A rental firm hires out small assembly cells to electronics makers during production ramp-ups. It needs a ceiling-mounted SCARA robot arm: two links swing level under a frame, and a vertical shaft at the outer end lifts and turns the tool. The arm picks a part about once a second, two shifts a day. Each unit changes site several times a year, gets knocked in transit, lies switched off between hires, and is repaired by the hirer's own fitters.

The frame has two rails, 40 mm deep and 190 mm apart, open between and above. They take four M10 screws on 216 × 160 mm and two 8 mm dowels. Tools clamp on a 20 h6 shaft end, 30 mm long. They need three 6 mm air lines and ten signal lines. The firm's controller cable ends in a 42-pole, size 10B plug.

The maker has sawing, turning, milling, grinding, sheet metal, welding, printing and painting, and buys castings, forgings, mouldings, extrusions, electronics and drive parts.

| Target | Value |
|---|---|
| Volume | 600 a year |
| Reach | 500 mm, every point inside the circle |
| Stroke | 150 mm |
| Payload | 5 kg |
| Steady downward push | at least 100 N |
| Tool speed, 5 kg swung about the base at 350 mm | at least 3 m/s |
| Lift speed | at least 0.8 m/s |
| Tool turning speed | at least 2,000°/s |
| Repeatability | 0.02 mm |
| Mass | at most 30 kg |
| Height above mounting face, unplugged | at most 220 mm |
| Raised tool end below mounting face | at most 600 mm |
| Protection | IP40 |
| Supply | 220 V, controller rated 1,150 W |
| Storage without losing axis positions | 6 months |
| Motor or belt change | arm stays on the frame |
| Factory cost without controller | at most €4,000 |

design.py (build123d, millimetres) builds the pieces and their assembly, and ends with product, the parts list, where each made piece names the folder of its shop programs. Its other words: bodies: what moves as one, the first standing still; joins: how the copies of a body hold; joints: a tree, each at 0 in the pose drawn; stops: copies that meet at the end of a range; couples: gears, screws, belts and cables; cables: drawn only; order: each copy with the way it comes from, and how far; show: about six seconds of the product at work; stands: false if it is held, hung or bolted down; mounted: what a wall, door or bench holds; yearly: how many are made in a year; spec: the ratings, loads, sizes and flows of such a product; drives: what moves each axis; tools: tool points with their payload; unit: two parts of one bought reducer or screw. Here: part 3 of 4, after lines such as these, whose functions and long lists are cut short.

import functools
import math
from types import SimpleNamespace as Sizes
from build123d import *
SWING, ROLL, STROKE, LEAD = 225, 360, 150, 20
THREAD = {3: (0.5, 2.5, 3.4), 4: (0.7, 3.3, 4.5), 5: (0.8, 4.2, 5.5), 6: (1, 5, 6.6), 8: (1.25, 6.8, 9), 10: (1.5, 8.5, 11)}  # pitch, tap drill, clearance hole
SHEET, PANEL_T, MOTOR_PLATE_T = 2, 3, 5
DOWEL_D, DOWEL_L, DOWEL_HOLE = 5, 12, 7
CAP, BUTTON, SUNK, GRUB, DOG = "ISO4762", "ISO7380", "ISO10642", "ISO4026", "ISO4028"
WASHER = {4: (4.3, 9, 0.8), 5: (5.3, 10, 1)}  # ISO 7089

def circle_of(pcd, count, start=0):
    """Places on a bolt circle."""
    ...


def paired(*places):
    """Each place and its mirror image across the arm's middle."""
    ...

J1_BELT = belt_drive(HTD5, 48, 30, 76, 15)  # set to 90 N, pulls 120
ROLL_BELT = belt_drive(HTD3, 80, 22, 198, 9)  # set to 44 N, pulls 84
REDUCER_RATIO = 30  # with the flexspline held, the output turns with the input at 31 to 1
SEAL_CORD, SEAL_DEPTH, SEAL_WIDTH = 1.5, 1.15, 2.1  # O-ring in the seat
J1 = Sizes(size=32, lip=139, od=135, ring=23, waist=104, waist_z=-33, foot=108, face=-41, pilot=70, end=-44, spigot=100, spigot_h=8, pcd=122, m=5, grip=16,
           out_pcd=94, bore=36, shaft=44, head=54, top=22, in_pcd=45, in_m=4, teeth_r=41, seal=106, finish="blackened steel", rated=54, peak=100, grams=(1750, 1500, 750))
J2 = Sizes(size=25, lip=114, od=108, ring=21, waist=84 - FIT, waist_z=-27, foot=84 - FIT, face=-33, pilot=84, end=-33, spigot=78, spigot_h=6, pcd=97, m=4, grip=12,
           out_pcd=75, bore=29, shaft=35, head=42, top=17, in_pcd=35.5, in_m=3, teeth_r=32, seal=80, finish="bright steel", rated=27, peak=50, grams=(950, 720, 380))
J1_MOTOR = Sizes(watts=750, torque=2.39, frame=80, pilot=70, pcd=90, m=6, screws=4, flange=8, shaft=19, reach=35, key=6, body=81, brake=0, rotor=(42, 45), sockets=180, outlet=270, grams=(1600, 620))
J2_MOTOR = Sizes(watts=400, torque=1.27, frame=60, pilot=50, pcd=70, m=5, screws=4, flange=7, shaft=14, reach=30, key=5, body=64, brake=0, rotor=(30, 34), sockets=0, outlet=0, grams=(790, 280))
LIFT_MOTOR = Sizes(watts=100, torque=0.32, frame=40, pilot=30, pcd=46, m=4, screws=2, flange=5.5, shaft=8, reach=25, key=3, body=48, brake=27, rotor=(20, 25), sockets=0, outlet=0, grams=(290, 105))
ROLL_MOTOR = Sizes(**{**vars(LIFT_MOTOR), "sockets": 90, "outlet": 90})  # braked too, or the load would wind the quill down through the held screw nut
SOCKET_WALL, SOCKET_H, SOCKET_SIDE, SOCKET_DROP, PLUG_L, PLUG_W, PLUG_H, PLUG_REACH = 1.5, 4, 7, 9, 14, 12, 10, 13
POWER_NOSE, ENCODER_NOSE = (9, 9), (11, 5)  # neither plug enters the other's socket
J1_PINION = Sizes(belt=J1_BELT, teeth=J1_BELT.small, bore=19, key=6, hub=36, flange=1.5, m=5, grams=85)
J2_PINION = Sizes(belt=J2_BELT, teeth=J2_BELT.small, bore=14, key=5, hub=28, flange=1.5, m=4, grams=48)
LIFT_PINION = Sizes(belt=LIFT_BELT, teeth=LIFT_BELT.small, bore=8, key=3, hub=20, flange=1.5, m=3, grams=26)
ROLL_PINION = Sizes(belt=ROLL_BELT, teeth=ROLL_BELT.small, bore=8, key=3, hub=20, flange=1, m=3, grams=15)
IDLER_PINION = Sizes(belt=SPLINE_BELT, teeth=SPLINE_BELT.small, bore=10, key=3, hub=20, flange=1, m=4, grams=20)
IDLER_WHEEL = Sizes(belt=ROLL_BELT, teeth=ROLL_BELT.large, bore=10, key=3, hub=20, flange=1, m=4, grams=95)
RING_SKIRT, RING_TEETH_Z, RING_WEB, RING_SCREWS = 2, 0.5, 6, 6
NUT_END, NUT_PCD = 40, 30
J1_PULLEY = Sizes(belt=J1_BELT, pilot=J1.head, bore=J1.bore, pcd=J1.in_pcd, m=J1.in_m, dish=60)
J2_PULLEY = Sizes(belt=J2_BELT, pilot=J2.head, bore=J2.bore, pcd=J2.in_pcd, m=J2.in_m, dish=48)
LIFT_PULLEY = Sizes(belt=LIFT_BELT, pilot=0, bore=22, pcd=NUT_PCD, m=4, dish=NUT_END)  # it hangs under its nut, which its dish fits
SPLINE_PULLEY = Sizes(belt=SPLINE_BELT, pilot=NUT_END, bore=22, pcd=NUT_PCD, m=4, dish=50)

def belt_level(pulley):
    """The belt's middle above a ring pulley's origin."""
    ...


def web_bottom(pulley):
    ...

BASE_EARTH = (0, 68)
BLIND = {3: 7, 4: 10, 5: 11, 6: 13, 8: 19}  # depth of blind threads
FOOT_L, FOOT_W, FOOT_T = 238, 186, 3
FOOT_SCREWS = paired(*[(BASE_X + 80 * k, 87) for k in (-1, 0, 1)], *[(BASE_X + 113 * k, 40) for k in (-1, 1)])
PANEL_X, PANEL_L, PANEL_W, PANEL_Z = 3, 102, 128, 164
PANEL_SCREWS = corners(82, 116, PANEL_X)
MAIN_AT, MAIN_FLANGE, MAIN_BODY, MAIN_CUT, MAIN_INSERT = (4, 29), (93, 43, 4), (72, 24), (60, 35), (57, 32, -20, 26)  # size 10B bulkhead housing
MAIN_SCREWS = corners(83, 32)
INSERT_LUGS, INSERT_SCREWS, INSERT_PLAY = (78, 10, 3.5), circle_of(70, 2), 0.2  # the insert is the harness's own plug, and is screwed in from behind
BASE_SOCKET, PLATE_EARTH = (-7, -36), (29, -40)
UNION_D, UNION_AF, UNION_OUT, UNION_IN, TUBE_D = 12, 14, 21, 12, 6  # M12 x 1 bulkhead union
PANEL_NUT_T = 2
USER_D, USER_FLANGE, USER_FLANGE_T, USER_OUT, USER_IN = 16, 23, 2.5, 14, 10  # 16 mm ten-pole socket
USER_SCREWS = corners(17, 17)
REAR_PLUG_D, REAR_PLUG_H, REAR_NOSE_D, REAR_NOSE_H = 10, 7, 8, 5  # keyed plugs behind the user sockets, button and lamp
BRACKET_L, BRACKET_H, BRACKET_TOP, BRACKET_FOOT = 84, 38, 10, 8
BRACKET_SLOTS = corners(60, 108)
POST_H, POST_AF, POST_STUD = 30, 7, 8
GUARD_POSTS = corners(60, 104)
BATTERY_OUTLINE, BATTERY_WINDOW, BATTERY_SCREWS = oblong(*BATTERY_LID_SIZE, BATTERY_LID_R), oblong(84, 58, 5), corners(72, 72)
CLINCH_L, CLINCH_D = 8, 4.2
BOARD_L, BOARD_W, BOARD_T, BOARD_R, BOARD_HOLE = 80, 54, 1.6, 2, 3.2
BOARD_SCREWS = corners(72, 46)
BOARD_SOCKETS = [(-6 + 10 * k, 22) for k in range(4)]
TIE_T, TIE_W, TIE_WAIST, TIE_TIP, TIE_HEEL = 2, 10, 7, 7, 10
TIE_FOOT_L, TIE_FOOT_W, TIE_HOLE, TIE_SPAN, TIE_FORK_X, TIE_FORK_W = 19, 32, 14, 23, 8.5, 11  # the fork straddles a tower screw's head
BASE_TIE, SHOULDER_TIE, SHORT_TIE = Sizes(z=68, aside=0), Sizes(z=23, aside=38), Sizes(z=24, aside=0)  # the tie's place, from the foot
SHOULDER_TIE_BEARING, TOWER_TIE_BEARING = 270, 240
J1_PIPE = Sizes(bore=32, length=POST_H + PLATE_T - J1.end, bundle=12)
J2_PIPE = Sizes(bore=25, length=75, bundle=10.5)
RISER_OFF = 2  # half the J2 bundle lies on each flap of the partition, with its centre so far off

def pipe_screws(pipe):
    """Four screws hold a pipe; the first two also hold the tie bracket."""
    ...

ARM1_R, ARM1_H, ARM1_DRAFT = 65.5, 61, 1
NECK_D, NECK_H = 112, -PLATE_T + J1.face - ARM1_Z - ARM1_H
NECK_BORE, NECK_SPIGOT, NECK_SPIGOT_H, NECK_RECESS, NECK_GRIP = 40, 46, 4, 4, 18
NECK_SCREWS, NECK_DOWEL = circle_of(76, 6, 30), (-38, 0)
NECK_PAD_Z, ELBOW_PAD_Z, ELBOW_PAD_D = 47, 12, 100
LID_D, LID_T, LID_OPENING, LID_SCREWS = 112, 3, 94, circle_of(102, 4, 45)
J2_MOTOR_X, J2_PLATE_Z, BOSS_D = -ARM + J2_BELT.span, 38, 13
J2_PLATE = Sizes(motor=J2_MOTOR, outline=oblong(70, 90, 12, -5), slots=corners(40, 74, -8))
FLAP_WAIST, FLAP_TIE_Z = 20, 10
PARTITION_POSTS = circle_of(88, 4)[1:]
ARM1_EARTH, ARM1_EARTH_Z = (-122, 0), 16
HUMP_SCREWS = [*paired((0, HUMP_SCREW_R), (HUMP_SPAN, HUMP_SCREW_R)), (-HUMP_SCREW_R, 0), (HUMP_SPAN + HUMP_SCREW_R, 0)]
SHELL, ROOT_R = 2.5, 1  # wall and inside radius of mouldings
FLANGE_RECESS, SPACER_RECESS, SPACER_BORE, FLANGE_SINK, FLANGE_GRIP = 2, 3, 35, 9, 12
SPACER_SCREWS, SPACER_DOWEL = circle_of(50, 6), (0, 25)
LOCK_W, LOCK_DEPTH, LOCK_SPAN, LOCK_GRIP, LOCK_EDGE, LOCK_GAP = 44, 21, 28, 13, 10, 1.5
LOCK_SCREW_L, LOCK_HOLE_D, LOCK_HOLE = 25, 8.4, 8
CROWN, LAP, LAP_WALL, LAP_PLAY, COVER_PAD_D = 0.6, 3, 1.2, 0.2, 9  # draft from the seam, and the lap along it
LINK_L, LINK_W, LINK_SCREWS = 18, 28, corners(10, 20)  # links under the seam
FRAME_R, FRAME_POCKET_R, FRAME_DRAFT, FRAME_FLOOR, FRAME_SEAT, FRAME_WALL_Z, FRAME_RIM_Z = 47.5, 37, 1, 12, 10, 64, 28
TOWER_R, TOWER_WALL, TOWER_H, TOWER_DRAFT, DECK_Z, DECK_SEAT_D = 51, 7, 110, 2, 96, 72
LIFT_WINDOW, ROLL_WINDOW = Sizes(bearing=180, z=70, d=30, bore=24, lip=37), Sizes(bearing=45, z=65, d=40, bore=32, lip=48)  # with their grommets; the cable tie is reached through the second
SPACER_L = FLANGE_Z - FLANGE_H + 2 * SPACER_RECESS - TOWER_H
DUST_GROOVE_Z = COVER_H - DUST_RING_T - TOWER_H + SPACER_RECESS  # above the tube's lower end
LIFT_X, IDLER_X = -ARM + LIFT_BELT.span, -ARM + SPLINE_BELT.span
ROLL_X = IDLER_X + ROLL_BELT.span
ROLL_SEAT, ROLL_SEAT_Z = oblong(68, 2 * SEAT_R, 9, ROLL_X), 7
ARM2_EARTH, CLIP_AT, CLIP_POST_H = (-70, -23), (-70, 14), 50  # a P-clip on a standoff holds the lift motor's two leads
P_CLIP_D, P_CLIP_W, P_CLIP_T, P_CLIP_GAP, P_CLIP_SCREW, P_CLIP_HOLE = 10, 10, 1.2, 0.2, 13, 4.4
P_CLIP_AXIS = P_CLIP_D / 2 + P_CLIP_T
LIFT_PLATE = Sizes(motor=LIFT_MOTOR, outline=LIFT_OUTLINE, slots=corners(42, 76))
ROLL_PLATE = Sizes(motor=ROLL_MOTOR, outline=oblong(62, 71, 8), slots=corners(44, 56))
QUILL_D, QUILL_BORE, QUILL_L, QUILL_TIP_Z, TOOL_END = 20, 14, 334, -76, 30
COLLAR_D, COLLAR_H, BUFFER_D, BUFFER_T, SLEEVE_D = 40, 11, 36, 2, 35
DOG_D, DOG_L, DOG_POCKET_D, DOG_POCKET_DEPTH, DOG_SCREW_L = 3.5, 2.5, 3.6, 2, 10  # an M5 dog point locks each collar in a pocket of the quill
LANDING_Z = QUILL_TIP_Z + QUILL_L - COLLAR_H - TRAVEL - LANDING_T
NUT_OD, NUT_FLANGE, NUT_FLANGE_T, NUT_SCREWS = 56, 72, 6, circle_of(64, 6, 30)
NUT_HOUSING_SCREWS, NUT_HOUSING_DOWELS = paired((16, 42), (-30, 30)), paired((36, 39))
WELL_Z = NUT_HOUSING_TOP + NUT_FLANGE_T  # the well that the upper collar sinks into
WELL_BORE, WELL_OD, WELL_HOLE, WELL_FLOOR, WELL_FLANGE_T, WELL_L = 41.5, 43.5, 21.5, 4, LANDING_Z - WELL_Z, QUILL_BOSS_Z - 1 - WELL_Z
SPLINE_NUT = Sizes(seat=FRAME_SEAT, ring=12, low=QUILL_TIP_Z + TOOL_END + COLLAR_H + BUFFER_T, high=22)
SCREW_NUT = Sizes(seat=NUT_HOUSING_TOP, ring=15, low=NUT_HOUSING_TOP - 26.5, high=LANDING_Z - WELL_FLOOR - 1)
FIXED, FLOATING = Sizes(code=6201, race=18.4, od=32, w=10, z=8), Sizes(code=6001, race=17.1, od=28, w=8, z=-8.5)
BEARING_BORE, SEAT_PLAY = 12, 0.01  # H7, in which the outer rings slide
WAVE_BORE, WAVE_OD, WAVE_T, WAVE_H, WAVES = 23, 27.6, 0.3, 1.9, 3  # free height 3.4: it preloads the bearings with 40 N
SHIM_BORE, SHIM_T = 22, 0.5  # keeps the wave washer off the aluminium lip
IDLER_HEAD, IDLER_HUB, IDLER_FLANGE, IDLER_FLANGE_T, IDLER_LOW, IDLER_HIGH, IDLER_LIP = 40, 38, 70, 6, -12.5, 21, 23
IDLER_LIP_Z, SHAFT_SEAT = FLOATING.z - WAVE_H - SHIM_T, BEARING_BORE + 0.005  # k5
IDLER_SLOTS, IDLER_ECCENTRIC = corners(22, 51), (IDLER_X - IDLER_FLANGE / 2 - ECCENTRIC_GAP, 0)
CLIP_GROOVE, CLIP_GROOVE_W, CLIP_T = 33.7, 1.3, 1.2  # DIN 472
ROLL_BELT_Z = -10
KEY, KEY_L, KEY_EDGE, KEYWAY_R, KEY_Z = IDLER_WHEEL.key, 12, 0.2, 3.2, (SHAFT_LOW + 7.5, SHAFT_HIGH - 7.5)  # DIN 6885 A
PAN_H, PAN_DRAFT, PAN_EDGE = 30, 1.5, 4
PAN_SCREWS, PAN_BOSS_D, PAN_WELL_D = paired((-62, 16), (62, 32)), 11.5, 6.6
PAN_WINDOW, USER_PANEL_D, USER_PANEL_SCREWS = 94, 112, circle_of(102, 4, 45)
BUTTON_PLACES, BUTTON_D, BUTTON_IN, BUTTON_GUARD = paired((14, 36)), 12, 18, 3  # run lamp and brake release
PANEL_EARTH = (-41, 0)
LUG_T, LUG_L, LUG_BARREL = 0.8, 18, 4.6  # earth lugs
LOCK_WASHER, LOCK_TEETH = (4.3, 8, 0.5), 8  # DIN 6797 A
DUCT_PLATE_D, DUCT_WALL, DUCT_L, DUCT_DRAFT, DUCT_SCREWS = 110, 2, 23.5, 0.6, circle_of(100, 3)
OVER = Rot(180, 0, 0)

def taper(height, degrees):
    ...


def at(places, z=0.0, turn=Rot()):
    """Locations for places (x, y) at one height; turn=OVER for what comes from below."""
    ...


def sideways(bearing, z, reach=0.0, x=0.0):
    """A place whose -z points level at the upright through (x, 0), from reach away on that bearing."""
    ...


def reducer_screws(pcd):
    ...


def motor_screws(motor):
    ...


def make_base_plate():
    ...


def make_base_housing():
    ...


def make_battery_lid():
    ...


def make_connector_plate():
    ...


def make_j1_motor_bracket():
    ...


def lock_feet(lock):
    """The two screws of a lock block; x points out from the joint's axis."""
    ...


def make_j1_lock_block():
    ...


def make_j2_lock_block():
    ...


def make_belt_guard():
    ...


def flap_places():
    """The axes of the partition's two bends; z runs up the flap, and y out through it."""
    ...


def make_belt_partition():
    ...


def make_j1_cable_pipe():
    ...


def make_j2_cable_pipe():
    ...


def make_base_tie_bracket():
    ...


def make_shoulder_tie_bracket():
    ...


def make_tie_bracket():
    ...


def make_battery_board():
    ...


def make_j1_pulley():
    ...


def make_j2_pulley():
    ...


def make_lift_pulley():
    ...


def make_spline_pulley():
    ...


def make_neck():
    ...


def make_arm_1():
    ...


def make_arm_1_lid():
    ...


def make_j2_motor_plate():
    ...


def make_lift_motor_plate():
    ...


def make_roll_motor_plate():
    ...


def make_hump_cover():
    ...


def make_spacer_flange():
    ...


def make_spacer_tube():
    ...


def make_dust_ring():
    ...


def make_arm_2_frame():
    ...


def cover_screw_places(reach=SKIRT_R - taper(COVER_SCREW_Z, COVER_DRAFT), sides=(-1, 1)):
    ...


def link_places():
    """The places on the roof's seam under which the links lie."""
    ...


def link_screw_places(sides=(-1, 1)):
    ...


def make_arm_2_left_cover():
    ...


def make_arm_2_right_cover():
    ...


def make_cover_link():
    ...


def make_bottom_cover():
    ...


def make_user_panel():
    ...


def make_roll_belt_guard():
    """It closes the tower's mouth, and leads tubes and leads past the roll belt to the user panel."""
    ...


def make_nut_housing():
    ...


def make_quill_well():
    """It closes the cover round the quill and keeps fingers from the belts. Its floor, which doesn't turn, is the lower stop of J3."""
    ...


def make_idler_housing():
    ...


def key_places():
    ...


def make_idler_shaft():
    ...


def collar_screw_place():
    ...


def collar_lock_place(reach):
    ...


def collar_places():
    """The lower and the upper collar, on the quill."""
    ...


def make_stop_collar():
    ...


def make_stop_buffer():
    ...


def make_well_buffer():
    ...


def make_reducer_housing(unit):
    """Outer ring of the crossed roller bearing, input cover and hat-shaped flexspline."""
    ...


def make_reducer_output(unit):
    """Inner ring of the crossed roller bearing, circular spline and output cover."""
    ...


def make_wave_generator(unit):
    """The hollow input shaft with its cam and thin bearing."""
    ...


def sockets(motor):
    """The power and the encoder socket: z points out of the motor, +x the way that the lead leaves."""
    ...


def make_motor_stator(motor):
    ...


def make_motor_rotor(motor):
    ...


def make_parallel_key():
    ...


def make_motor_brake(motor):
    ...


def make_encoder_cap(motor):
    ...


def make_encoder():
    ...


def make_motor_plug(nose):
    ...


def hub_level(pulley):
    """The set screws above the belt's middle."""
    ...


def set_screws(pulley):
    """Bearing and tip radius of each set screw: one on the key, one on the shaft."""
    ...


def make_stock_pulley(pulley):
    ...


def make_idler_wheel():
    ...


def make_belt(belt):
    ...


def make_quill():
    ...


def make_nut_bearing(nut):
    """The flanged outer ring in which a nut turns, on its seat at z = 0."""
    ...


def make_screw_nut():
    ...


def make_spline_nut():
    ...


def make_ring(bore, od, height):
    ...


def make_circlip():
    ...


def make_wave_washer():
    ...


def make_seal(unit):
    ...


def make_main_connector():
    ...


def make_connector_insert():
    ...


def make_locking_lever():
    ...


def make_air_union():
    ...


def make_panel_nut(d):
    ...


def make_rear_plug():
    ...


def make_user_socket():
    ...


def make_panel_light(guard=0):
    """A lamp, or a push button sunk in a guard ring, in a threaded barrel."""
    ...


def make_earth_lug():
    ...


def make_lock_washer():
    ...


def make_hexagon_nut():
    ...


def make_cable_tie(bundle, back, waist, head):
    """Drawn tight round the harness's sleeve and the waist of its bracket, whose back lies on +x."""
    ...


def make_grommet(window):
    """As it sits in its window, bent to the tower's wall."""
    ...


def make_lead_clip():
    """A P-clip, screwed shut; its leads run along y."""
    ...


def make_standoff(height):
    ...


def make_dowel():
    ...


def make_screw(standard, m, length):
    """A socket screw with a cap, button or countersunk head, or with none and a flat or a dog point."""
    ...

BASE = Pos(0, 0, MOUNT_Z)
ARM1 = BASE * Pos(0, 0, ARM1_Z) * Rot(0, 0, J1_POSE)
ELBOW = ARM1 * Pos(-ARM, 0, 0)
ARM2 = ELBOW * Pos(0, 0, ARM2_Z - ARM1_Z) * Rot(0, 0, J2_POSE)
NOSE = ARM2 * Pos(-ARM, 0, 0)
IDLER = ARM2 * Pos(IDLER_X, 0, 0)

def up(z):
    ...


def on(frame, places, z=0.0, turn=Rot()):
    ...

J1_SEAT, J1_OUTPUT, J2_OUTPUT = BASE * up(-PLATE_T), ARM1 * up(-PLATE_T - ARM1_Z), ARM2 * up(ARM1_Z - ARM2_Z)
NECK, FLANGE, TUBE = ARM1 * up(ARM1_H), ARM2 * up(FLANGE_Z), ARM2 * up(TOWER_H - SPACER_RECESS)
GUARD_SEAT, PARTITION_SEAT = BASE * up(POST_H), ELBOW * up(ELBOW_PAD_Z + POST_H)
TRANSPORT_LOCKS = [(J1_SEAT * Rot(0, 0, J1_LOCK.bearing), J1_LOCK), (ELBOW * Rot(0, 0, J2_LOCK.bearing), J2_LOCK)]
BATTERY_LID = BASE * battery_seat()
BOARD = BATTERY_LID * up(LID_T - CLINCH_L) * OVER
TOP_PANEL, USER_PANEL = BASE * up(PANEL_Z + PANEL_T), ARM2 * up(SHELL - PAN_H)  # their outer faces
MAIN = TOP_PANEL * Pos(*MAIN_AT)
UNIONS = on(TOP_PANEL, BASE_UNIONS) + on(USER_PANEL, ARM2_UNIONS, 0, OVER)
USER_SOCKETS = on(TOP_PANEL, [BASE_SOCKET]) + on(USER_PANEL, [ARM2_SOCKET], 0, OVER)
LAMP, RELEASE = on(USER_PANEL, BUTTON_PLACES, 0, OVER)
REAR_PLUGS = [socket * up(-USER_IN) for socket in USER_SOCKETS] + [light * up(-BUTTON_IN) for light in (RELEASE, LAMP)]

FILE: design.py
LUGS = [BASE * Pos(*BASE_EARTH), ARM1 * Pos(*ARM1_EARTH, ARM1_EARTH_Z), ARM2 * Pos(*ARM2_EARTH, FRAME_SEAT) * Rot(0, 0, 90),
        USER_PANEL * Pos(*PANEL_EARTH, PANEL_T), TOP_PANEL * Pos(*PLATE_EARTH, -PANEL_T) * Rot(0, 0, 90) * OVER]
LOCKS = [lug * up(LUG_T) for lug in LUGS] + on(MAIN, MAIN_SCREWS, -PANEL_T, OVER)  # toothed washers: three under screws, the others under nuts
LOCKED = [lock * up(LOCK_WASHER[2]) for lock in LOCKS]
BONDS = {"Shell bonding washer": on(MAIN, MAIN_SCREWS, MAIN_FLANGE[2]), "Lid bonding washer": on(BATTERY_LID, BATTERY_SCREWS, LID_T)}  # toothed too, to cut through the paint
LINKS = [ARM2 * link * up(-SHELL - taper(LINK_W / 2, CROWN) - PANEL_T) for link in link_places()]
SPLINE_SEAT, SCREW_SEAT, QUILL = NOSE * up(SPLINE_NUT.seat), NOSE * up(SCREW_NUT.seat), NOSE * up(QUILL_TIP_Z)
COLLARS = [QUILL * collar for collar in collar_places()]
DOWELS = [place * up(-DOWEL_HOLE) for place in (NECK * Pos(*NECK_DOWEL), TUBE * Pos(*SPACER_DOWEL, SPACER_L), TUBE * Pos(*SPACER_DOWEL), *on(NOSE, NUT_HOUSING_DOWELS, FRAME_WALL_Z))]
TIE_SEATS = [(GUARD_SEAT * up(SHEET) * Rot(0, 0, 180), J1_PIPE, BASE_TIE), (ARM1 * up(NECK_PAD_Z) * Rot(0, 0, SHOULDER_TIE_BEARING) * OVER, J1_PIPE, SHOULDER_TIE),
             (PARTITION_SEAT * up(SHEET) * Rot(0, 0, 180), J2_PIPE, SHORT_TIE), (ARM2 * up(DECK_Z) * Rot(0, 0, TOWER_TIE_BEARING) * OVER, J2_PIPE, SHORT_TIE)]
TIE_BRACKETS = [frame * Pos(pipe.bundle, 0) for frame, pipe, _ in TIE_SEATS]
TIES = [frame * Pos(0, tie.aside, tie.z) * Rot(90 if tie.aside else 0, 0, 0) for frame, _, tie in TIE_SEATS]
FLAPS = [PARTITION_SEAT * flap * Pos(0, 2 * SHEET + RISER_OFF) for flap in flap_places()]  # the centres of the rising bundles
CLIP_POST = ARM2 * Pos(*CLIP_AT, FRAME_SEAT)
LEAD_CLIP = CLIP_POST * Pos(0, -P_CLIP_SCREW, CLIP_POST_H) * Rot(0, 0, 90)

BRACKET = BASE * Pos(J1_BELT.span, 0, 0)
J2_MOUNT, LIFT_MOUNT, ROLL_MOUNT = ARM1 * Pos(J2_MOTOR_X, 0, J2_PLATE_Z), ARM2 * Pos(LIFT_X, 0, FRAME_WALL_Z), ARM2 * Pos(ROLL_X, 0, ROLL_SEAT_Z)
MOTORS = {"J1": (BRACKET * up(BRACKET_H), J1_MOTOR), "J2": (J2_MOUNT * up(MOTOR_PLATE_T), J2_MOTOR),
          "Lift": (LIFT_MOUNT * up(MOTOR_PLATE_T), LIFT_MOTOR), "Roll": (ROLL_MOUNT * up(MOTOR_PLATE_T), ROLL_MOTOR)}
PLUGS = {axis: [face * socket for socket in sockets(motor)] for axis, (face, motor) in MOTORS.items()}
RINGS = {"J1": (J1_SEAT * up(J1.top), J1_PULLEY), "J2": (ELBOW * up(J2.top), J2_PULLEY),
         "Lift": (NOSE * up(SCREW_NUT.low - RING_WEB - web_bottom(LIFT_PULLEY)), LIFT_PULLEY), "Spline": (NOSE * up(SPLINE_NUT.high), SPLINE_PULLEY)}
BELTS = {**{stage: (face * up(belt_level(pulley)), pulley.belt) for stage, (face, pulley) in RINGS.items()}, "Roll": (IDLER * up(ROLL_BELT_Z), ROLL_BELT)}


def far_end(stage):
    middle, belt = BELTS[stage]
    return middle * Pos(belt.span, 0, 0)


PINIONS = {"J1 pinion": (far_end("J1"), J1_PINION), "J2 pinion": (far_end("J2"), J2_PINION), "Lift pinion": (far_end("Lift"), LIFT_PINION), "Roll pinion": (far_end("Roll"), ROLL_PINION),
           "Idler pinion": (far_end("Spline"), IDLER_PINION), "Idler wheel": (BELTS["Roll"][0] * OVER, IDLER_WHEEL)}

# Washers under the screws in tensioning slots and on the clip: thread, places
WASHERS = {
    "J1 bracket washer": (5, on(BRACKET, BRACKET_SLOTS, BRACKET_FOOT)),
    "J2 plate washer": (4, on(J2_MOUNT, J2_PLATE.slots, MOTOR_PLATE_T)),
    "Lift plate washer": (4, on(LIFT_MOUNT, LIFT_PLATE.slots, MOTOR_PLATE_T)),
    "Roll plate washer": (4, on(ROLL_MOUNT, ROLL_PLATE.slots, MOTOR_PLATE_T)),
    "Idler housing washer": (4, on(IDLER, IDLER_SLOTS, FRAME_SEAT + IDLER_FLANGE_T)),
    "Lead clip washer": (4, [CLIP_POST * up(CLIP_POST_H + 2 * P_CLIP_T + P_CLIP_GAP)]),
}


def over(washers):
    m, places = WASHERS[washers]
    return [place * up(WASHER[m][2]) for place in places]


def bonded(washers):
    return [place * up(LOCK_WASHER[2]) for place in BONDS[washers]]


def motor_fixing(axis, length):
    face, motor = MOTORS[axis]
    return CAP, motor.m, length, on(face, motor_screws(motor), motor.flange)


def ring_fixing(stage, length):
    face, pulley = RINGS[stage]
    heads = (RING_WEB, Rot()) if pulley.pilot else (web_bottom(pulley), OVER)
    return CAP, pulley.m, length, on(face, circle_of(pulley.pcd, RING_SCREWS), *heads)


def pipe_fixing(sheet, pipe):
    return CAP, 4, 8, on(sheet, pipe_screws(pipe)[2:], SHEET)


# Screws: standard, thread, length, places. All in the drives and joints but the transport screws are set with thread lock; none that passes through ABS is.
SCREWS = {
    "J1 reducer screw": (CAP, J1.m, 25, on(J1_SEAT, reducer_screws(J1.pcd), -J1.grip, OVER)),
    "J1 pulley screw": ring_fixing("J1", 12),
    "J1 motor screw": motor_fixing("J1", 16),
    "J1 bracket screw": (CAP, 5, 16, over("J1 bracket washer")),
    "J1 pipe screw, thread lock": pipe_fixing(GUARD_SEAT, J1_PIPE),
    "Guard screw": (CAP, 4, 8, on(GUARD_SEAT, GUARD_POSTS, SHEET)),
    "Board screw": (CAP, 3, 8, on(BOARD, BOARD_SCREWS, BOARD_T)),
    "Battery lid screw": (BUTTON, 4, 12, bonded("Lid bonding washer")),
    "Housing screw": (SUNK, 3, 8, on(BASE, FOOT_SCREWS, FOOT_T)),
    "Connector plate screw": (BUTTON, 4, 10, on(TOP_PANEL, PANEL_SCREWS)),
    "Main connector screw": (BUTTON, 4, 12, bonded("Shell bonding washer")),
    "Insert screw": (CAP, 3, 6, on(MAIN, INSERT_SCREWS, -PANEL_T - INSERT_LUGS[2], OVER)),
    "Socket screw": (BUTTON, 3, 6, [screw for socket in USER_SOCKETS for screw in on(socket, USER_SCREWS, USER_FLANGE_T)]),
    "Earth screw": (CAP, 4, 8, LOCKED[:3]),
    "Panel earth screw": (BUTTON, 4, 10, on(USER_PANEL, [PANEL_EARTH], 0, OVER) + on(TOP_PANEL, [PLATE_EARTH])),
    "Neck screw": (CAP, J1.m, 25, on(NECK, reducer_screws(J1.out_pcd), NECK_H - NECK_GRIP, OVER)),
    "Lock block screw": (CAP, 6, 25, [screw for place, lock in TRANSPORT_LOCKS for screw in on(place, lock_feet(lock), -LOCK_GRIP, OVER)]),
    "Transport screw, nylon patch": (GRUB, 8, LOCK_SCREW_L, [place * sideways(0, -lock.z, lock.r + 2 * LOCK_GAP + LOCK_SCREW_L) for place, lock in TRANSPORT_LOCKS]),
    "Shoulder screw": (CAP, 8, 30, on(ARM1, NECK_SCREWS, NECK_PAD_Z, OVER)),
    "Tie bracket screw": (CAP, 4, 10, [screw for bracket in TIE_BRACKETS for screw in on(bracket, paired((TIE_HOLE, TIE_SPAN / 2)), TIE_T)]),
    "Lid screw": (SUNK, 3, 8, on(ARM1, LID_SCREWS, 0, OVER)),
    "J2 reducer screw": (CAP, J2.m, 20, on(ELBOW, reducer_screws(J2.pcd), -J2.grip, OVER)),
    "J2 pulley screw": ring_fixing("J2", 10),
    "J2 motor screw": motor_fixing("J2", 12),
    "J2 plate screw": (CAP, 4, 12, over("J2 plate washer")),
    "J2 pipe screw, thread lock": pipe_fixing(PARTITION_SEAT, J2_PIPE),
    "Partition screw": (CAP, 4, 8, on(PARTITION_SEAT, PARTITION_POSTS, SHEET)),
    "Hump screw": (SUNK, 3, 8, on(ELBOW, HUMP_SCREWS, ARM1_H + SHELL)),
    "Spacer flange screw": (CAP, J2.m, 20, on(FLANGE, reducer_screws(J2.out_pcd), -FLANGE_RECESS - FLANGE_GRIP, OVER)),
    "Spacer tube screw": (CAP, 6, 20, on(FLANGE, SPACER_SCREWS, -FLANGE_SINK)),
    "Tower screw": (CAP, 6, 20, on(ARM2, SPACER_SCREWS, DECK_Z, OVER)),
    "Spline bearing screw": (BUTTON, 4, 16, on(SPLINE_SEAT, NUT_SCREWS, NUT_FLANGE_T)),
    "Lift bearing screw": (CAP, 4, 20, on(SCREW_SEAT, NUT_SCREWS, NUT_FLANGE_T + WELL_FLANGE_T)),
    "Nut housing screw": (CAP, 4, 16, on(SCREW_SEAT, NUT_HOUSING_SCREWS)),
    "Spline pulley screw": ring_fixing("Spline", 12),
    "Lift pulley screw": ring_fixing("Lift", 12),
    "Lift motor screw": motor_fixing("Lift", 10),
    "Roll motor screw": motor_fixing("Roll", 10),
    "Lift plate screw": (CAP, 4, 12, over("Lift plate washer")),
    "Roll plate screw": (CAP, 4, 12, over("Roll plate washer")),
    "Idler housing screw": (CAP, 4, 16, over("Idler housing washer")),
    "Lead clip screw": (CAP, 4, 10, over("Lead clip washer")),
    "Collar screw": (CAP, 4, 16, [collar * collar_screw_place() for collar in COLLARS]),
    "Collar lock screw": (DOG, 5, DOG_SCREW_L, [collar * collar_lock_place(QUILL_D / 2 - DOG_POCKET_DEPTH + DOG_SCREW_L) for collar in COLLARS]),
    "Roll guard screw": (BUTTON, 3, 8, on(ARM2, DUCT_SCREWS, -DUCT_WALL, OVER)),
    "Cover screw": (SUNK, 3, 10, [ARM2 * place for place in cover_screw_places()]),
    "Cover link screw": (SUNK, 3, 6, [ARM2 * place for place in link_screw_places()]),
    "Bottom cover screw": (CAP, 3, 8, on(ARM2, PAN_SCREWS, -SHELL, OVER)),
    "User panel screw": (BUTTON, 3, 6, on(ARM2, USER_PANEL_SCREWS, -PAN_H, OVER)),
    **{f"{name} set screw": (GRUB, pulley.m, pulley.m + 1, [middle * sideways(bearing, hub_level(pulley), tip + pulley.m + 1) for bearing, tip in set_screws(pulley)])
       for name, (middle, pulley) in PINIONS.items()},
}


def screws(name):
    *size, places = SCREWS[name]
    return [place * make_screw(*size) for place in places]


def washers(name):
    m, places = WASHERS[name]
    washer = make_ring(*WASHER[m])
    return [place * washer for place in places]


def placed(table, name, make):
    place, sizes = table[name]
    return place * make(sizes)


def encoder_seat(axis):
    face, motor = MOTORS[axis]
    return face * up(motor.body + motor.brake)


if __name__ == "__main__":
    power_plug, encoder_plug, key = make_motor_plug(POWER_NOSE), make_motor_plug(ENCODER_NOSE), make_parallel_key()
    encoder, union, user_socket, lug, dowel = make_encoder(), make_air_union(), make_user_socket(), make_earth_lug(), make_dowel()
    lever, union_nut, short_bracket, collar = make_locking_lever(), make_panel_nut(UNION_D), make_tie_bracket(), make_stop_collar()
    post, board_post, lock_washer, hexagon_nut = make_standoff(POST_H), make_ring(3, CLINCH_D, CLINCH_L), make_lock_washer(), make_hexagon_nut()
    j1_tie, j2_tie = [make_cable_tie(pipe.bundle, pipe.bundle + TIE_T, TIE_WAIST, -pipe.bundle - 1.5) for pipe in (J1_PIPE, J2_PIPE)]
    riser_tie = make_cable_tie(J2_PIPE.bundle, RISER_OFF + SHEET, FLAP_WAIST, RISER_OFF + SHEET + 1.75)
    assembly = Compound(children=[
        BASE * make_base_plate(),  # Base plate-1
        BASE * make_base_housing(),  # Base housing-1
        TOP_PANEL * up(-PANEL_T) * make_connector_plate(),  # Connector plate-1
        MAIN * make_main_connector(),  # Main connector-1
        MAIN * make_connector_insert(),  # Main connector insert-1
        *[MAIN * Rot(0, 0, turn) * lever for turn in (0, 180)],  # Locking lever
        *[place * union for place in UNIONS],  # Air union
        *[place * union_nut for place in UNIONS],  # Union nut
        *[place * user_socket for place in USER_SOCKETS],  # User socket
        *[place * make_rear_plug() for place in REAR_PLUGS],  # Rear plug
        *[place * lug for place in LUGS],  # Earth lug
        *[place * lock_washer for place in LOCKS],  # Toothed lock washer
        *[place * hexagon_nut for place in LOCKED[3:]],  # Hexagon nut
        *[place * lock_washer for place in BONDS["Shell bonding washer"]],  # Shell bonding washer
        *[place * lock_washer for place in BONDS["Lid bonding washer"]],  # Lid bonding washer
        J1_SEAT * make_reducer_housing(J1),  # J1 reducer flexspline-1
        J1_SEAT * make_wave_generator(J1),  # J1 wave generator-1
        J1_OUTPUT * make_reducer_output(J1),  # J1 reducer output-1
        J1_SEAT * up(-SEAL_DEPTH / 2) * make_seal(J1),  # J1 O-ring-1
        RINGS["J1"][0] * make_j1_pulley(),  # J1 pulley-1
        BRACKET * make_j1_motor_bracket(),  # J1 motor bracket-1
        placed(MOTORS, "J1", make_motor_stator),  # J1 motor stator-1
        placed(MOTORS, "J1", make_motor_rotor),  # J1 motor rotor-1
        placed(MOTORS, "J1", make_encoder_cap),  # J1 motor cap-1
        encoder_seat("J1") * encoder,  # J1 encoder-1

        placed(PINIONS, "J1 pinion", make_stock_pulley),  # J1 pinion-1
        placed(BELTS, "J1", make_belt),  # J1 belt-1
        *[place * post for place in on(BASE, GUARD_POSTS)],  # Guard standoff
        GUARD_SEAT * make_belt_guard(),  # Belt guard-1
        GUARD_SEAT * make_j1_cable_pipe(),  # J1 cable pipe-1
        BATTERY_LID * make_battery_lid(),  # Battery lid-1
        *[place * board_post for place in on(BOARD, BOARD_SCREWS, -CLINCH_L)],  # Board standoff
        BOARD * make_battery_board(),  # Battery board-1
        TIE_BRACKETS[0] * make_base_tie_bracket(),  # Base tie bracket-1
        TIE_BRACKETS[1] * make_shoulder_tie_bracket(),  # Shoulder tie bracket-1
        *[place * short_bracket for place in TIE_BRACKETS[2:]],  # Tie bracket
        *[place * j1_tie for place in TIES[:2]],  # J1 cable tie
        *[place * j2_tie for place in TIES[2:]],  # J2 cable tie
        *[place * up(FLAP_TIE_Z) * Rot(0, 0, -90) * riser_tie for place in FLAPS],  # Riser cable tie
        ARM2 * make_grommet(LIFT_WINDOW),  # Lift lead grommet-1
        ARM2 * make_grommet(ROLL_WINDOW),  # Roll lead grommet-1
        CLIP_POST * make_standoff(CLIP_POST_H),  # Clip standoff-1
        LEAD_CLIP * make_lead_clip(),  # Lead clip-1
        *[place * power_plug for place, _ in PLUGS.values()],  # Motor plug
        *[place * encoder_plug for _, place in PLUGS.values()],  # Encoder plug
        *[place * dowel for place in DOWELS],  # Dowel
        NECK * make_neck(),  # Neck-1
        TRANSPORT_LOCKS[0][0] * make_j1_lock_block(),  # J1 lock block-1
        TRANSPORT_LOCKS[1][0] * make_j2_lock_block(),  # J2 lock block-1
        ARM1 * make_arm_1(),  # Arm 1-1
        ARM1 * make_arm_1_lid(),  # Arm 1 lid-1
        ELBOW * up(ARM1_H) * make_hump_cover(),  # Hump cover-1
        ELBOW * make_reducer_housing(J2),  # J2 reducer flexspline-1
        ELBOW * make_wave_generator(J2),  # J2 wave generator-1
        J2_OUTPUT * make_reducer_output(J2),  # J2 reducer output-1
        ELBOW * up(-SEAL_DEPTH / 2) * make_seal(J2),  # J2 O-ring-1
        RINGS["J2"][0] * make_j2_pulley(),  # J2 pulley-1
        J2_MOUNT * make_j2_motor_plate(),  # J2 motor plate-1
        placed(MOTORS, "J2", make_motor_stator),  # J2 motor stator-1
        placed(MOTORS, "J2", make_motor_rotor),  # J2 motor rotor-1
        placed(MOTORS, "J2", make_encoder_cap),  # J2 motor cap-1
        encoder_seat("J2") * encoder,  # J2 encoder-1
        placed(PINIONS, "J2 pinion", make_stock_pulley),  # J2 pinion-1
        placed(BELTS, "J2", make_belt),  # J2 belt-1
        *[place * post for place in on(ELBOW, PARTITION_POSTS, ELBOW_PAD_Z)],  # Partition standoff
        PARTITION_SEAT * make_belt_partition(),  # Belt partition-1
        PARTITION_SEAT * make_j2_cable_pipe(),  # J2 cable pipe-1
        FLANGE * make_spacer_flange(),  # Spacer flange-1
        TUBE * make_spacer_tube(),  # Spacer tube-1
        TUBE * up(DUST_GROOVE_Z) * make_dust_ring(),  # Dust ring-1
        ARM2 * make_arm_2_frame(),  # Arm 2 frame-1
        ARM2 * make_arm_2_left_cover(),  # Arm 2 left cover-1
        ARM2 * make_arm_2_right_cover(),  # Arm 2 right cover-1
        *[place * make_cover_link() for place in LINKS],  # Cover link
        ARM2 * make_roll_belt_guard(),  # Roll belt guard-1
        ARM2 * make_bottom_cover(),  # Bottom cover-1
        USER_PANEL * make_user_panel(),  # User panel-1
        RELEASE * make_panel_light(BUTTON_GUARD),  # Brake release button-1
        LAMP * make_panel_light(),  # Run lamp-1
        *[place * make_panel_nut(BUTTON_D) for place in (RELEASE, LAMP)],  # Button nut
        NOSE * up(FRAME_WALL_Z) * make_nut_housing(),  # Nut housing-1
        QUILL * make_quill(),  # Quill-1
        *[place * collar for place in COLLARS],  # Stop collar
        COLLARS[0] * up(COLLAR_H) * make_stop_buffer(),  # Stop buffer-1
        NOSE * up(LANDING_Z) * make_well_buffer(),  # Well buffer-1
        SCREW_SEAT * make_screw_nut(),  # Ball screw nut-1
        SCREW_SEAT * make_nut_bearing(SCREW_NUT),  # Ball screw nut bearing-1
        NOSE * up(WELL_Z) * make_quill_well(),  # Quill well-1
        RINGS["Lift"][0] * make_lift_pulley(),  # Lift pulley-1
        LIFT_MOUNT * make_lift_motor_plate(),  # Lift motor plate-1
        placed(MOTORS, "Lift", make_motor_stator),  # Lift motor stator-1
        placed(MOTORS, "Lift", make_motor_rotor),  # Lift motor rotor-1
        placed(MOTORS, "Lift", make_motor_brake),  # Lift brake-1
        placed(MOTORS, "Lift", make_encoder_cap),  # Lift motor cap-1
        encoder_seat("Lift") * encoder,  # Lift encoder-1
        placed(PINIONS, "Lift pinion", make_stock_pulley),  # Lift pinion-1
        placed(BELTS, "Lift", make_belt),  # Lift belt-1
        SPLINE_SEAT * make_spline_nut(),  # Spline nut-1
        SPLINE_SEAT * make_nut_bearing(SPLINE_NUT),  # Spline nut bearing-1
        RINGS["Spline"][0] * make_spline_pulley(),  # Spline pulley-1
        placed(BELTS, "Spline", make_belt),  # Spline belt-1
        IDLER * make_idler_housing(),  # Idler housing-1
        IDLER * make_idler_shaft(),  # Idler shaft-1
        *[IDLER * place * key for place in key_places()],  # Idler key
        IDLER * up(FIXED.z) * make_ring(BEARING_BORE, FIXED.race, FIXED.w),  # Upper idler bearing inner ring-1
        IDLER * up(FIXED.z) * make_ring(FIXED.race + 0.1, FIXED.od, FIXED.w),  # Upper idler bearing outer ring-1
        IDLER * up(FLOATING.z) * make_ring(BEARING_BORE, FLOATING.race, FLOATING.w),  # Lower idler bearing inner ring-1
        IDLER * up(FLOATING.z) * make_ring(FLOATING.race + 0.1, FLOATING.od, FLOATING.w),  # Lower idler bearing outer ring-1
        IDLER * up(IDLER_LIP_Z) * make_ring(SHIM_BORE, FLOATING.od - 0.2, SHIM_T),  # Bearing shim-1
        IDLER * up(IDLER_LIP_Z + SHIM_T) * make_wave_washer(),  # Wave washer-1
        IDLER * up(FIXED.z + FIXED.w) * make_circlip(),  # Circlip-1
        placed(PINIONS, "Idler pinion", make_stock_pulley),  # Idler pinion-1
        PINIONS["Idler wheel"][0] * make_idler_wheel(),  # Idler wheel-1
        ROLL_MOUNT * make_roll_motor_plate(),  # Roll motor plate-1
        placed(MOTORS, "Roll", make_motor_stator),  # Roll motor stator-1
        placed(MOTORS, "Roll", make_motor_rotor),  # Roll motor rotor-1
        placed(MOTORS, "Roll", make_motor_brake),  # Roll brake-1
        placed(MOTORS, "Roll", make_encoder_cap),  # Roll motor cap-1
        encoder_seat("Roll") * encoder,  # Roll encoder-1
        placed(PINIONS, "Roll pinion", make_stock_pulley),  # Roll pinion-1
        placed(BELTS, "Roll", make_belt),  # Roll belt-1
        *washers("J1 bracket washer"),  # J1 bracket washer
        *washers("J2 plate washer"),  # J2 plate washer
        *washers("Lift plate washer"),  # Lift plate washer
        *washers("Roll plate washer"),  # Roll plate washer
        *washers("Idler housing washer"),  # Idler housing washer
        *washers("Lead clip washer"),  # Lead clip washer
        *screws("J1 reducer screw"),  # J1 reducer screw
        *screws("J1 pulley screw"),  # J1 pulley screw
        *screws("J1 motor screw"),  # J1 motor screw
        *screws("J1 bracket screw"),  # J1 bracket screw
        *screws("J1 pipe screw, thread lock"),  # J1 pipe screw, thread lock
        *screws("Guard screw"),  # Guard screw
        *screws("Board screw"),  # Board screw
        *screws("Battery lid screw"),  # Battery lid screw
        *screws("Housing screw"),  # Housing screw
        *screws("Connector plate screw"),  # Connector plate screw
        *screws("Main connector screw"),  # Main connector screw
        *screws("Insert screw"),  # Insert screw
        *screws("Socket screw"),  # Socket screw
        *screws("Earth screw"),  # Earth screw
        *screws("Panel earth screw"),  # Panel earth screw
        *screws("Neck screw"),  # Neck screw
        *screws("Lock block screw"),  # Lock block screw
        *screws("Transport screw, nylon patch"),  # Transport screw, nylon patch
        *screws("Shoulder screw"),  # Shoulder screw
        *screws("Tie bracket screw"),  # Tie bracket screw
        *screws("Lid screw"),  # Lid screw
        *screws("J2 reducer screw"),  # J2 reducer screw
        *screws("J2 pulley screw"),  # J2 pulley screw
        *screws("J2 motor screw"),  # J2 motor screw
        *screws("J2 plate screw"),  # J2 plate screw
        *screws("J2 pipe screw, thread lock"),  # J2 pipe screw, thread lock
        *screws("Partition screw"),  # Partition screw
        *screws("Hump screw"),  # Hump screw
        *screws("Spacer flange screw"),  # Spacer flange screw
        *screws("Spacer tube screw"),  # Spacer tube screw
        *screws("Tower screw"),  # Tower screw
        *screws("Spline bearing screw"),  # Spline bearing screw
        *screws("Lift bearing screw"),  # Lift bearing screw
        *screws("Nut housing screw"),  # Nut housing screw
        *screws("Spline pulley screw"),  # Spline pulley screw
        *screws("Lift pulley screw"),  # Lift pulley screw
        *screws("Lift motor screw"),  # Lift motor screw
        *screws("Roll motor screw"),  # Roll motor screw
        *screws("Lift plate screw"),  # Lift plate screw
        *screws("Roll plate screw"),  # Roll plate screw
        *screws("Idler housing screw"),  # Idler housing screw
        *screws("Lead clip screw"),  # Lead clip screw
        *screws("Collar screw"),  # Collar screw
        *screws("Collar lock screw"),  # Collar lock screw
        *screws("Roll guard screw"),  # Roll guard screw
        *screws("Cover screw"),  # Cover screw
        *screws("Cover link screw"),  # Cover link screw
        *screws("Bottom cover screw"),  # Bottom cover screw
        *screws("User panel screw"),  # User panel screw
        *screws("J1 pinion set screw"),  # J1 pinion set screw
        *screws("J2 pinion set screw"),  # J2 pinion set screw
        *screws("Lift pinion set screw"),  # Lift pinion set screw
        *screws("Roll pinion set screw"),  # Roll pinion set screw
        *screws("Idler pinion set screw"),  # Idler pinion set screw
        *screws("Idler wheel set screw"),  # Idler wheel set screw
    ])


# The harness. A route is a list of corners (body, place), which are rounded off.
# Between the two ties of a joint, 270 apart at J1 and 280 at J2, the leads have no jacket: their fine-stranded cores and the polyurethane tubes lie loose and greased
# in a PTFE sleeve, with 15 of slack to twist in. They are drawn as straight leads
def track(body, frame, *points):
    return [(body, (frame * Pos(*point)).position) for point in points]


def xyz(vector):
    return [round(value, 4) for value in vector]


def cable(d, finish, *tracks):
    route = [corner for part in tracks for corner in part]
    legs = [b - a for (_, a), (_, b) in zip(route, route[1:])]
    needs = [0, *[math.tan(math.radians(a.get_angle(b)) / 2) for a, b in zip(legs, legs[1:])], 0]  # length that a bend takes from its legs, for a radius of 1
    fits = [leg.length / max(needs[k] + needs[k + 1], 1e-9) for k, leg in enumerate(legs)]
    through = [(*route[0], legs[0])]
    for (body, corner), a, b, need, *room in zip(route[1:], legs, legs[1:], needs[1:], fits, fits[1:]):
        a, b, r = a.normalized(), b.normalized(), min(BEND * d, *room)
        if need > 0.01:
            through += [(body, corner - a * r * need, a), (body, corner + (b - a).normalized() * r * (math.hypot(1, need) - 1), a + b)]
        through.append((body, corner + b * r * need, b))
    through.append((*route[-1], legs[-1]))
    through = [point for k, point in enumerate(through) if k == 0 or (point[1] - through[k - 1][1]).length > 0.5]
    return {"d": d, "finish": finish, "through": [[body, xyz(point), xyz(way.normalized())] for body, point, way in through]}


BEND, LEAD_D, POWER_D, WIRE_D, BATTERY_D = 4, 5, 7, 3, 2  # bend radius in diameters; diameters of the leads
BASE_TIE_Z, RUN_Z, ELBOW_TIE_Z, TOWER_TIE_Z = POST_H + SHEET + BASE_TIE.z, NECK_PAD_Z - SHOULDER_TIE.z, ELBOW_PAD_Z + POST_H + SHEET + SHORT_TIE.z, DECK_Z - SHORT_TIE.z
J1_SHIFT = 1.2  # centres the bundle at J1, where three more leads lie on its +v side
LOOP_X, LOOP_Y, LOOP_TOP, LEAD_LOOP, TUBE_LOOP = (-28, 24), 52, 128, (106, 56), (131, 76)  # service loops in the base: their limbs, their arch, and how high each begins and how low it hangs
LANE_Y, RISE, ARCH_Z = 47, (-23, 54), 100  # in arm 1: lanes past the motor, foot and head of the rise along a flap, top of the arch into the J2 pipe
DIP_Z, COIL_R, COIL_Z = 38, 40, (56, 38, 33, 28, 23, 9)  # in the tower: turn of the lift motor's leads, and the corners of the service coil


def from_main(x, y, drop=20):
    return track("base", MAIN, (x, y, MAIN_INSERT[2]), (x, y, MAIN_INSERT[2] - drop))


def from_panel(place, depth, body, drop=19):
    return track(body, place, (0, 0, -depth), (0, 0, -depth - drop))


def into_plug(body, plug, lead_in):
    return track(body, plug, *[(PLUG_REACH + more, 0, SOCKET_H + PLUG_H / 2) for more in (lead_in, 0)])


def into_lug(body, lug, lead_in):
    return track(body, lug, *[(LUG_L + more, 0, LUG_BARREL / 2) for more in (lead_in, 0)])


def in_base(*points):
    return track("base", BASE, *points)


def in_arm_2(*points):
    return track("arm 2", ARM2, *points)


def through_j1(u, v):
    """At (u, v) in the bundle: round a loop that lets the connector plate lift 120, down from the base's tie, and round into arm 1's."""
    (high, low), side, v = LEAD_LOOP if v > 0 else TUBE_LOOP, math.copysign(1, v), v - J1_SHIFT
    down, rise, y, top, z = LOOP_X[1] - u, LOOP_X[0] + u, side * LOOP_Y - v, LOOP_TOP - side * v, RUN_Z - u
    return (in_base((down, y, high), (down, y, low + u), (rise, y, low + u), (rise, y, top), (u, v, top), (u, v, BASE_TIE_Z))
            + track("arm 1", ARM1, (u, v, z), (-SHOULDER_TIE.aside, v, z), (-SHOULDER_TIE.aside - 2 * TIE_TIP, v, z)))


def through_j2(u, v):
    """On past the J2 motor, up a flap of the partition, over under the hump and down to arm 2's tie."""
    side, z = math.copysign(1, v), RUN_Z - u
    lane, rise = side * LANE_Y + v, (-side * u, abs(v))
    return (through_j1(u, v) + track("arm 1", ARM1, (-115, lane, z), (-191, lane, z + 1)) + track("arm 1", FLAPS[v < 0], (*rise, RISE[0] - u), (*rise, RISE[1] - abs(v)))
            + track("arm 1", ELBOW, (-u, v, ARCH_Z - abs(v)), (-u, v, ELBOW_TIE_Z)) + in_arm_2((-u, v, TOWER_TIE_Z)))


def to_user_panel(u, v, bearing, sweep, end):
    """Round a coil in the tower, which lets the bottom cover drop 70, and down through the roll belt guard."""
    turns = [math.radians(bearing + sweep * k / 3) for k in range(4)]
    coil = [(COIL_R * math.cos(t), COIL_R * math.sin(t), z) for t, z in zip(turns, COIL_Z[1:])]
    over_end = (ARM2.inverse() * Pos(end[0][1])).position
    return through_j2(u, v) + in_arm_2((-u, v, COIL_Z[0]), *coil, (over_end.X, over_end.Y, COIL_Z[-1])) + end


def to_lift_motor(side, plug):
    """Out of the tower through the grommet, and side by side through the clip."""
    y, z = CLIP_AT[1] - P_CLIP_SCREW + side * LEAD_D / 2, FRAME_SEAT + CLIP_POST_H + P_CLIP_AXIS
    return in_arm_2((-44, y, z + 5), (CLIP_AT[0] + P_CLIP_W, y, z), (CLIP_AT[0] - P_CLIP_W, y, z)) + into_plug("arm 2", plug, level_with(plug, ARM2, z))


def to_battery(k):
    """Round a loop beside the J1 motor, which lets the lid come out 120 and the connector plate lift."""
    (x, y), step = BOARD_SOCKETS[-1 - k], 2.5 * k
    end = track("base", BOARD, (x, y, BOARD_T + 21), (x, y, BOARD_T + 6))
    down, lane, drop, low = 48 + step, end[0][1].Y, 13.5 - step, 48 + step
    return from_main(12 + step, 14.5, drop) + in_base((down, LOOP_Y, PANEL_Z + PANEL_T + MAIN_INSERT[2] - drop), (down, lane, low), (end[0][1].X, lane, low)) + end


def on_panel(place, depth):
    return track("arm 2", place, (0, 0, -depth))


def to_j1_motor(x, y, low, plug, lead_in):
    end = into_plug("base", plug, lead_in)
    return from_main(x, y, PANEL_Z + PANEL_T + MAIN_INSERT[2] - low) + in_base((end[0][1].X, end[0][1].Y, low)) + end


def level_with(plug, frame, z):
    """The lead-in of a plug that points down, to height z."""
    return (frame.inverse() * plug).position.Z - PLUG_REACH - z


def harness():
    (j1_power, j1_encoder), (j2_power, j2_encoder), (lift_power, lift_encoder), (roll_power, roll_encoder) = PLUGS.values()
    power, signal, earth = "orange rubber", "black rubber", "green plastic"
    return [
        cable(POWER_D, power, to_j1_motor(-2, -10, 42, j1_power, 23)),
        cable(LEAD_D, signal, to_j1_motor(-8, 12, 40, j1_encoder, 53)),
        cable(LEAD_D, power, from_main(25, 12), through_j1(-4.9, 8.5), into_plug("arm 1", j2_power, level_with(j2_power, ARM1, RUN_Z + 12))),
        cable(LEAD_D, signal, from_main(7, 12), through_j1(5.1, 8.4), into_plug("arm 1", j2_encoder, level_with(j2_encoder, ARM1, RUN_Z + 5))),
        cable(LEAD_D, power, from_main(1, 6), through_j2(7.6, 0.8), in_arm_2((-7.6, 0.8, DIP_Z)), to_lift_motor(-1, lift_power)),
        cable(LEAD_D, signal, from_main(13, 0), through_j2(0, 7.6), in_arm_2((0, 7.6, DIP_Z)), to_lift_motor(1, lift_encoder)),
        cable(LEAD_D, power, from_main(25, 4), through_j2(-7.6, 0.8), in_arm_2((7.6, 0.8, 48), (41, 34, 58)), into_plug("arm 2", roll_power, 15)),
        cable(LEAD_D, signal, from_main(19, 4), through_j2(-3.2, 3.7), in_arm_2((3.2, 3.7, 46), (41, 38, 67)), into_plug("arm 2", roll_encoder, 15)),
        cable(WIRE_D, signal, from_main(13, 6), to_user_panel(0.9, 3.4, 110, 110, on_panel(REAR_PLUGS[2], REAR_PLUG_H))),
        cable(WIRE_D, signal, from_main(25, -2), to_user_panel(-7.1, 4.9, 60, 140, on_panel(REAR_PLUGS[3], REAR_PLUG_H))),
        cable(TUBE_D, "grey rubber", from_panel(REAR_PLUGS[0], REAR_PLUG_H, "base"), to_user_panel(-5.5, -4.5, 40, 260, on_panel(REAR_PLUGS[1], REAR_PLUG_H))),
        *[cable(TUBE_D, "blue plastic", from_panel(UNIONS[k], UNION_IN, "base"), to_user_panel(*route, on_panel(UNIONS[3 + k], UNION_IN)))
          for k, route in enumerate(((5.5, -4.5, 210, 150), (0, -1, 310, 220), (0, -7.1, 270, 150)))],
        cable(WIRE_D, earth, from_main(25, -10, 80), in_base((44, -5, 67), (44, -5, 95), (33, 62, 95), (33, BASE_EARTH[1], 45)), into_lug("base", LUGS[0], 15)),
        cable(WIRE_D, earth, from_main(7, 0), through_j1(0, 11.6), into_lug("arm 1", LUGS[1], 12)),
        cable(WIRE_D, earth, from_main(1, 0), through_j2(7.1, 4.9), in_arm_2((-7.1, 4.9, 52), (-36, 1, 64), (-61, 1, 62), (-62, 5, 40)), into_lug("arm 2", LUGS[2], 10)),
        cable(WIRE_D, earth, from_main(7, 6), to_user_panel(3.7, 1.6, 170, 100, into_lug("arm 2", LUGS[3], 10))),
        cable(WIRE_D, earth, from_main(19, -10, 12), in_base((PLATE_EARTH[0], -8, 135)), into_lug("base", LUGS[4], 14)),
        *[cable(BATTERY_D, "red plastic", to_battery(k)) for k in range(len(BOARD_SOCKETS))],
    ]


# Pieces
def made(name, material, finish):
    return {name: {"folder": name.lower().replace(" ", "_"), "material": material, "finish": finish}}


def bought(name, sold_as, material, finish, grams, **more):
    return {name: {"bought": sold_as, "material": material, "finish": finish, "grams": grams, **more}}


def thread(d, place, start, end, male=False, pitch=None):
    return {"male": male, "d": d, "pitch": pitch or THREAD[d][0], "from": xyz((place * up(start)).position), "to": xyz((place * up(end)).position)}


def tapped(m, places, depth):
    return [thread(m, place, 0, -depth) for place in places]


def reducer_pieces(axis, unit):
    name = f"strain wave reducer, hollow hat unit {unit.size}, {REDUCER_RATIO} to 1, {unit.rated} N m, bore {unit.bore}, with crossed roller bearing and lip seals"
    return {**bought(f"{axis} reducer flexspline", name, "alloy steel", "blackened steel", unit.grams[0]),
            **bought(f"{axis} reducer output", name, "bearing steel", unit.finish, unit.grams[1], threads=tapped(unit.m, at(reducer_screws(unit.out_pcd), unit.face, OVER), BLIND[unit.m])),
            **bought(f"{axis} wave generator", name, "alloy steel", "bright steel", unit.grams[2], threads=tapped(unit.in_m, at(circle_of(unit.in_pcd, RING_SCREWS), unit.top), 2 * unit.in_m)),
            f"{axis} O-ring": {"bought": f"ORING {unit.seal}x{SEAL_CORD}"}}


def motor_pieces(axis, motor):
    name = f"AC servo motor {motor.watts} W 220 V, {motor.torque} N m, 6000 rpm, {motor.frame} mm flange, 17-bit absolute encoder"
    name += f", spring-applied brake 24 V {motor.torque} N m" if motor.brake else ""
    return {**bought(f"{axis} motor stator", name, "steel", "black paint", motor.grams[0]), **bought(f"{axis} motor rotor", name, "steel", "bright steel", motor.grams[1]),
            **bought(f"{axis} motor cap", name, "PA6-GF30", "black plastic", motor.frame // 2), **bought(f"{axis} encoder", name, "aluminium", "aluminium", 30),
            **(bought(f"{axis} brake", name, "steel", "black paint", 190) if motor.brake else {})}


def pinion_piece(name, pulley):
    sold_as = f"timing pulley {pulley.belt.profile.name}, {pulley.teeth} teeth, {pulley.belt.width} mm belt, hub {pulley.hub}, bore {pulley.bore}, keyway"
    sold_as += ", web type" if pulley is IDLER_WHEEL else ""
    return bought(name, sold_as, "aluminium", "aluminium", pulley.grams,
                  threads=[thread(pulley.m, sideways(bearing, hub_level(pulley)), pulley.hub / 2, tip) for bearing, tip in set_screws(pulley)])


def belt_piece(stage, belt):
    length = belt.teeth * belt.profile.pitch
    return bought(f"{stage} belt", f"timing belt {belt.profile.name}, {belt.width} wide, endless, {length} long, {belt.teeth} teeth", "rubber", "black rubber",
                  round(length * belt.width * belt.profile.pitch / 1450), flexible=True)


def panel_pieces(name, sold_as, nut, d, pitch, material, finish, grams):
    return {**bought(name, sold_as, material, finish, grams, threads=[thread(d, Pos(), 0, -UNION_IN, True, pitch)]),
            **bought(nut, f"panel nut M{d} x {pitch}, {d + 2} across flats", "brass", finish, d / 12, threads=[thread(d, up(-PANEL_T), 0, -PANEL_NUT_T, pitch=pitch)])}


def merged(tables):
    return {name: entry for table in tables for name, entry in table.items()}


ALLOY, CASTING, STEEL = "aluminium 6061-T6", "aluminium A356", "steel DC01"  # the foundry heat treats the castings to T6; that step is left off
WHITE_PAINT, WHITE_PLASTIC = "#f1efeb paint", "#f1efeb plastic"
# Quill and both nuts come as one matched set. The spline nut's balls are picked for its own shaft and sit in a retainer, so it is drawn off for fitting and goes back on the same grooves.
SCREW_SET = f"ball screw spline shaft {QUILL_D} x {LEAD}, {QUILL_L} long, hollow, ends machined to drawing, with rotary ball screw nut"
SPLINE_SET = f"rotary ball spline nut {QUILL_D} with its angular contact bearing, balls in a retainer, matched and preloaded to the shaft that it is delivered on"
MAIN_SET = "heavy-duty connector size 10B, bulkhead housing with two levers"
NUT_THREADS = circle_of(NUT_PCD, RING_SCREWS)
PIECES = merged([
    *[made(name, ALLOY, WHITE_PAINT) for name in ("Base plate", "Neck")],
    *[made(name, CASTING, WHITE_PAINT) for name in ("Base housing", "Arm 1", "Arm 2 frame")],
    *[made(name, "ABS", WHITE_PLASTIC) for name in ("Hump cover", "Arm 2 left cover", "Arm 2 right cover", "Bottom cover", "Roll belt guard")],
    *[made(name, ALLOY, "black anodised") for name in ("Spacer flange", "Spacer tube", "J1 lock block", "J2 lock block")],
    *[made(name, ALLOY, "aluminium") for name in ("J1 motor bracket", "J1 pulley", "J2 pulley", "Lift pulley", "Spline pulley", "J1 cable pipe", "J2 cable pipe", "Nut housing", "Quill well", "Idler housing")],
    *[made(name, STEEL, "zinc steel") for name in ("Belt guard", "Belt partition", "Cover link")],
    *[made(name, "mild steel S235", "zinc steel") for name in ("J2 motor plate", "Lift motor plate", "Roll motor plate", "Base tie bracket", "Shoulder tie bracket", "Tie bracket")],
    *[made(name, STEEL, WHITE_PAINT) for name in ("Connector plate", "User panel")],
    *[made(name, "aluminium 5052-H32", WHITE_PAINT) for name in ("Arm 1 lid", "Battery lid")],
    made("Idler shaft", "steel C45", "bright steel"),
    made("Stop collar", "stainless steel 303", "stainless steel"),
    *[made(name, "rubber NBR", "grey rubber") for name in ("Stop buffer", "Well buffer")],
    made("Dust ring", "rubber NBR", "black rubber"),
    made("Battery board", "FR4", "green plastic"),
    reducer_pieces("J1", J1), reducer_pieces("J2", J2),
    *[motor_pieces(axis, motor) for axis, (_, motor) in MOTORS.items()],
    *[pinion_piece(name, pulley) for name, (_, pulley) in PINIONS.items()],
    *[belt_piece(stage, belt) for stage, (_, belt) in BELTS.items()],
    bought("Quill", SCREW_SET, "bearing steel", "bright steel", 400),
    bought("Ball screw nut", SCREW_SET, "bearing steel", "bright steel", 290, threads=tapped(4, at(NUT_THREADS, SCREW_NUT.low - SCREW_NUT.seat, OVER), BLIND[4])),
    bought("Ball screw nut bearing", SCREW_SET, "bearing steel", "bright steel", 230),
    bought("Spline nut", SPLINE_SET, "bearing steel", "bright steel", 320, threads=tapped(4, at(NUT_THREADS, SPLINE_NUT.high - SPLINE_NUT.seat), BLIND[4])),
    bought("Spline nut bearing", SPLINE_SET, "bearing steel", "bright steel", 200),
    bought("Circlip", f"bore circlip DIN 472 {FIXED.od} x {CLIP_T}", "spring steel", "blackened steel", 2, flexible=True),
    bought("Bearing shim", f"shim ring {SHIM_BORE} x {FLOATING.od} x {SHIM_T}, steel, for a bearing's outer ring", "steel", "bright steel", 1),
    bought("Wave washer", f"wave spring washer for bearing {FLOATING.code}, {WAVE_OD} x {WAVE_BORE} x {WAVE_T}, 40 N", "spring steel", "bright steel", 0.4, flexible=True),
    bought("Main connector", MAIN_SET, "aluminium", "#b4b4b0 paint", 110),
    bought("Main connector insert", "crimp insert for heavy-duty connector size 10B, rear mounting, 42 poles and earth, 250 V 10 A", "PC", "#d8d5c8 plastic", 60),
    bought("Locking lever", MAIN_SET, "PC", "#a5a7a6 plastic", 12),
    bought("User socket", f"flange socket {USER_D} mm, 10 poles, 30 V 2 A", "brass", "brass", 18),
    bought("Motor plug", "keyed angle plug for servo motor power and brake, 6 poles, 250 V 10 A", "PA6-GF30", "black plastic", 6),
    bought("Encoder plug", "keyed angle plug for servo encoder, 7 poles, 30 V 1 A", "PA6-GF30", "black plastic", 5),
    bought("Idler key", f"parallel key DIN6885 A {KEY} x {KEY} x {KEY_L}, steel C45", "steel C45", "bright steel", 1),
    bought("Rear plug", f"keyed round plug {REAR_PLUG_D} mm, 10 poles, 30 V 2 A", "PA6-GF30", "black plastic", 1),
    bought("Earth lug", "ring terminal M4, 1.5 mm2", "copper", "tin", 1),
    *[bought(name, "toothed lock washer M4, DIN 6797 A, 4.3 x 8 x 0.5", "spring steel", "zinc steel", 0.1) for name in ("Toothed lock washer", *BONDS)],
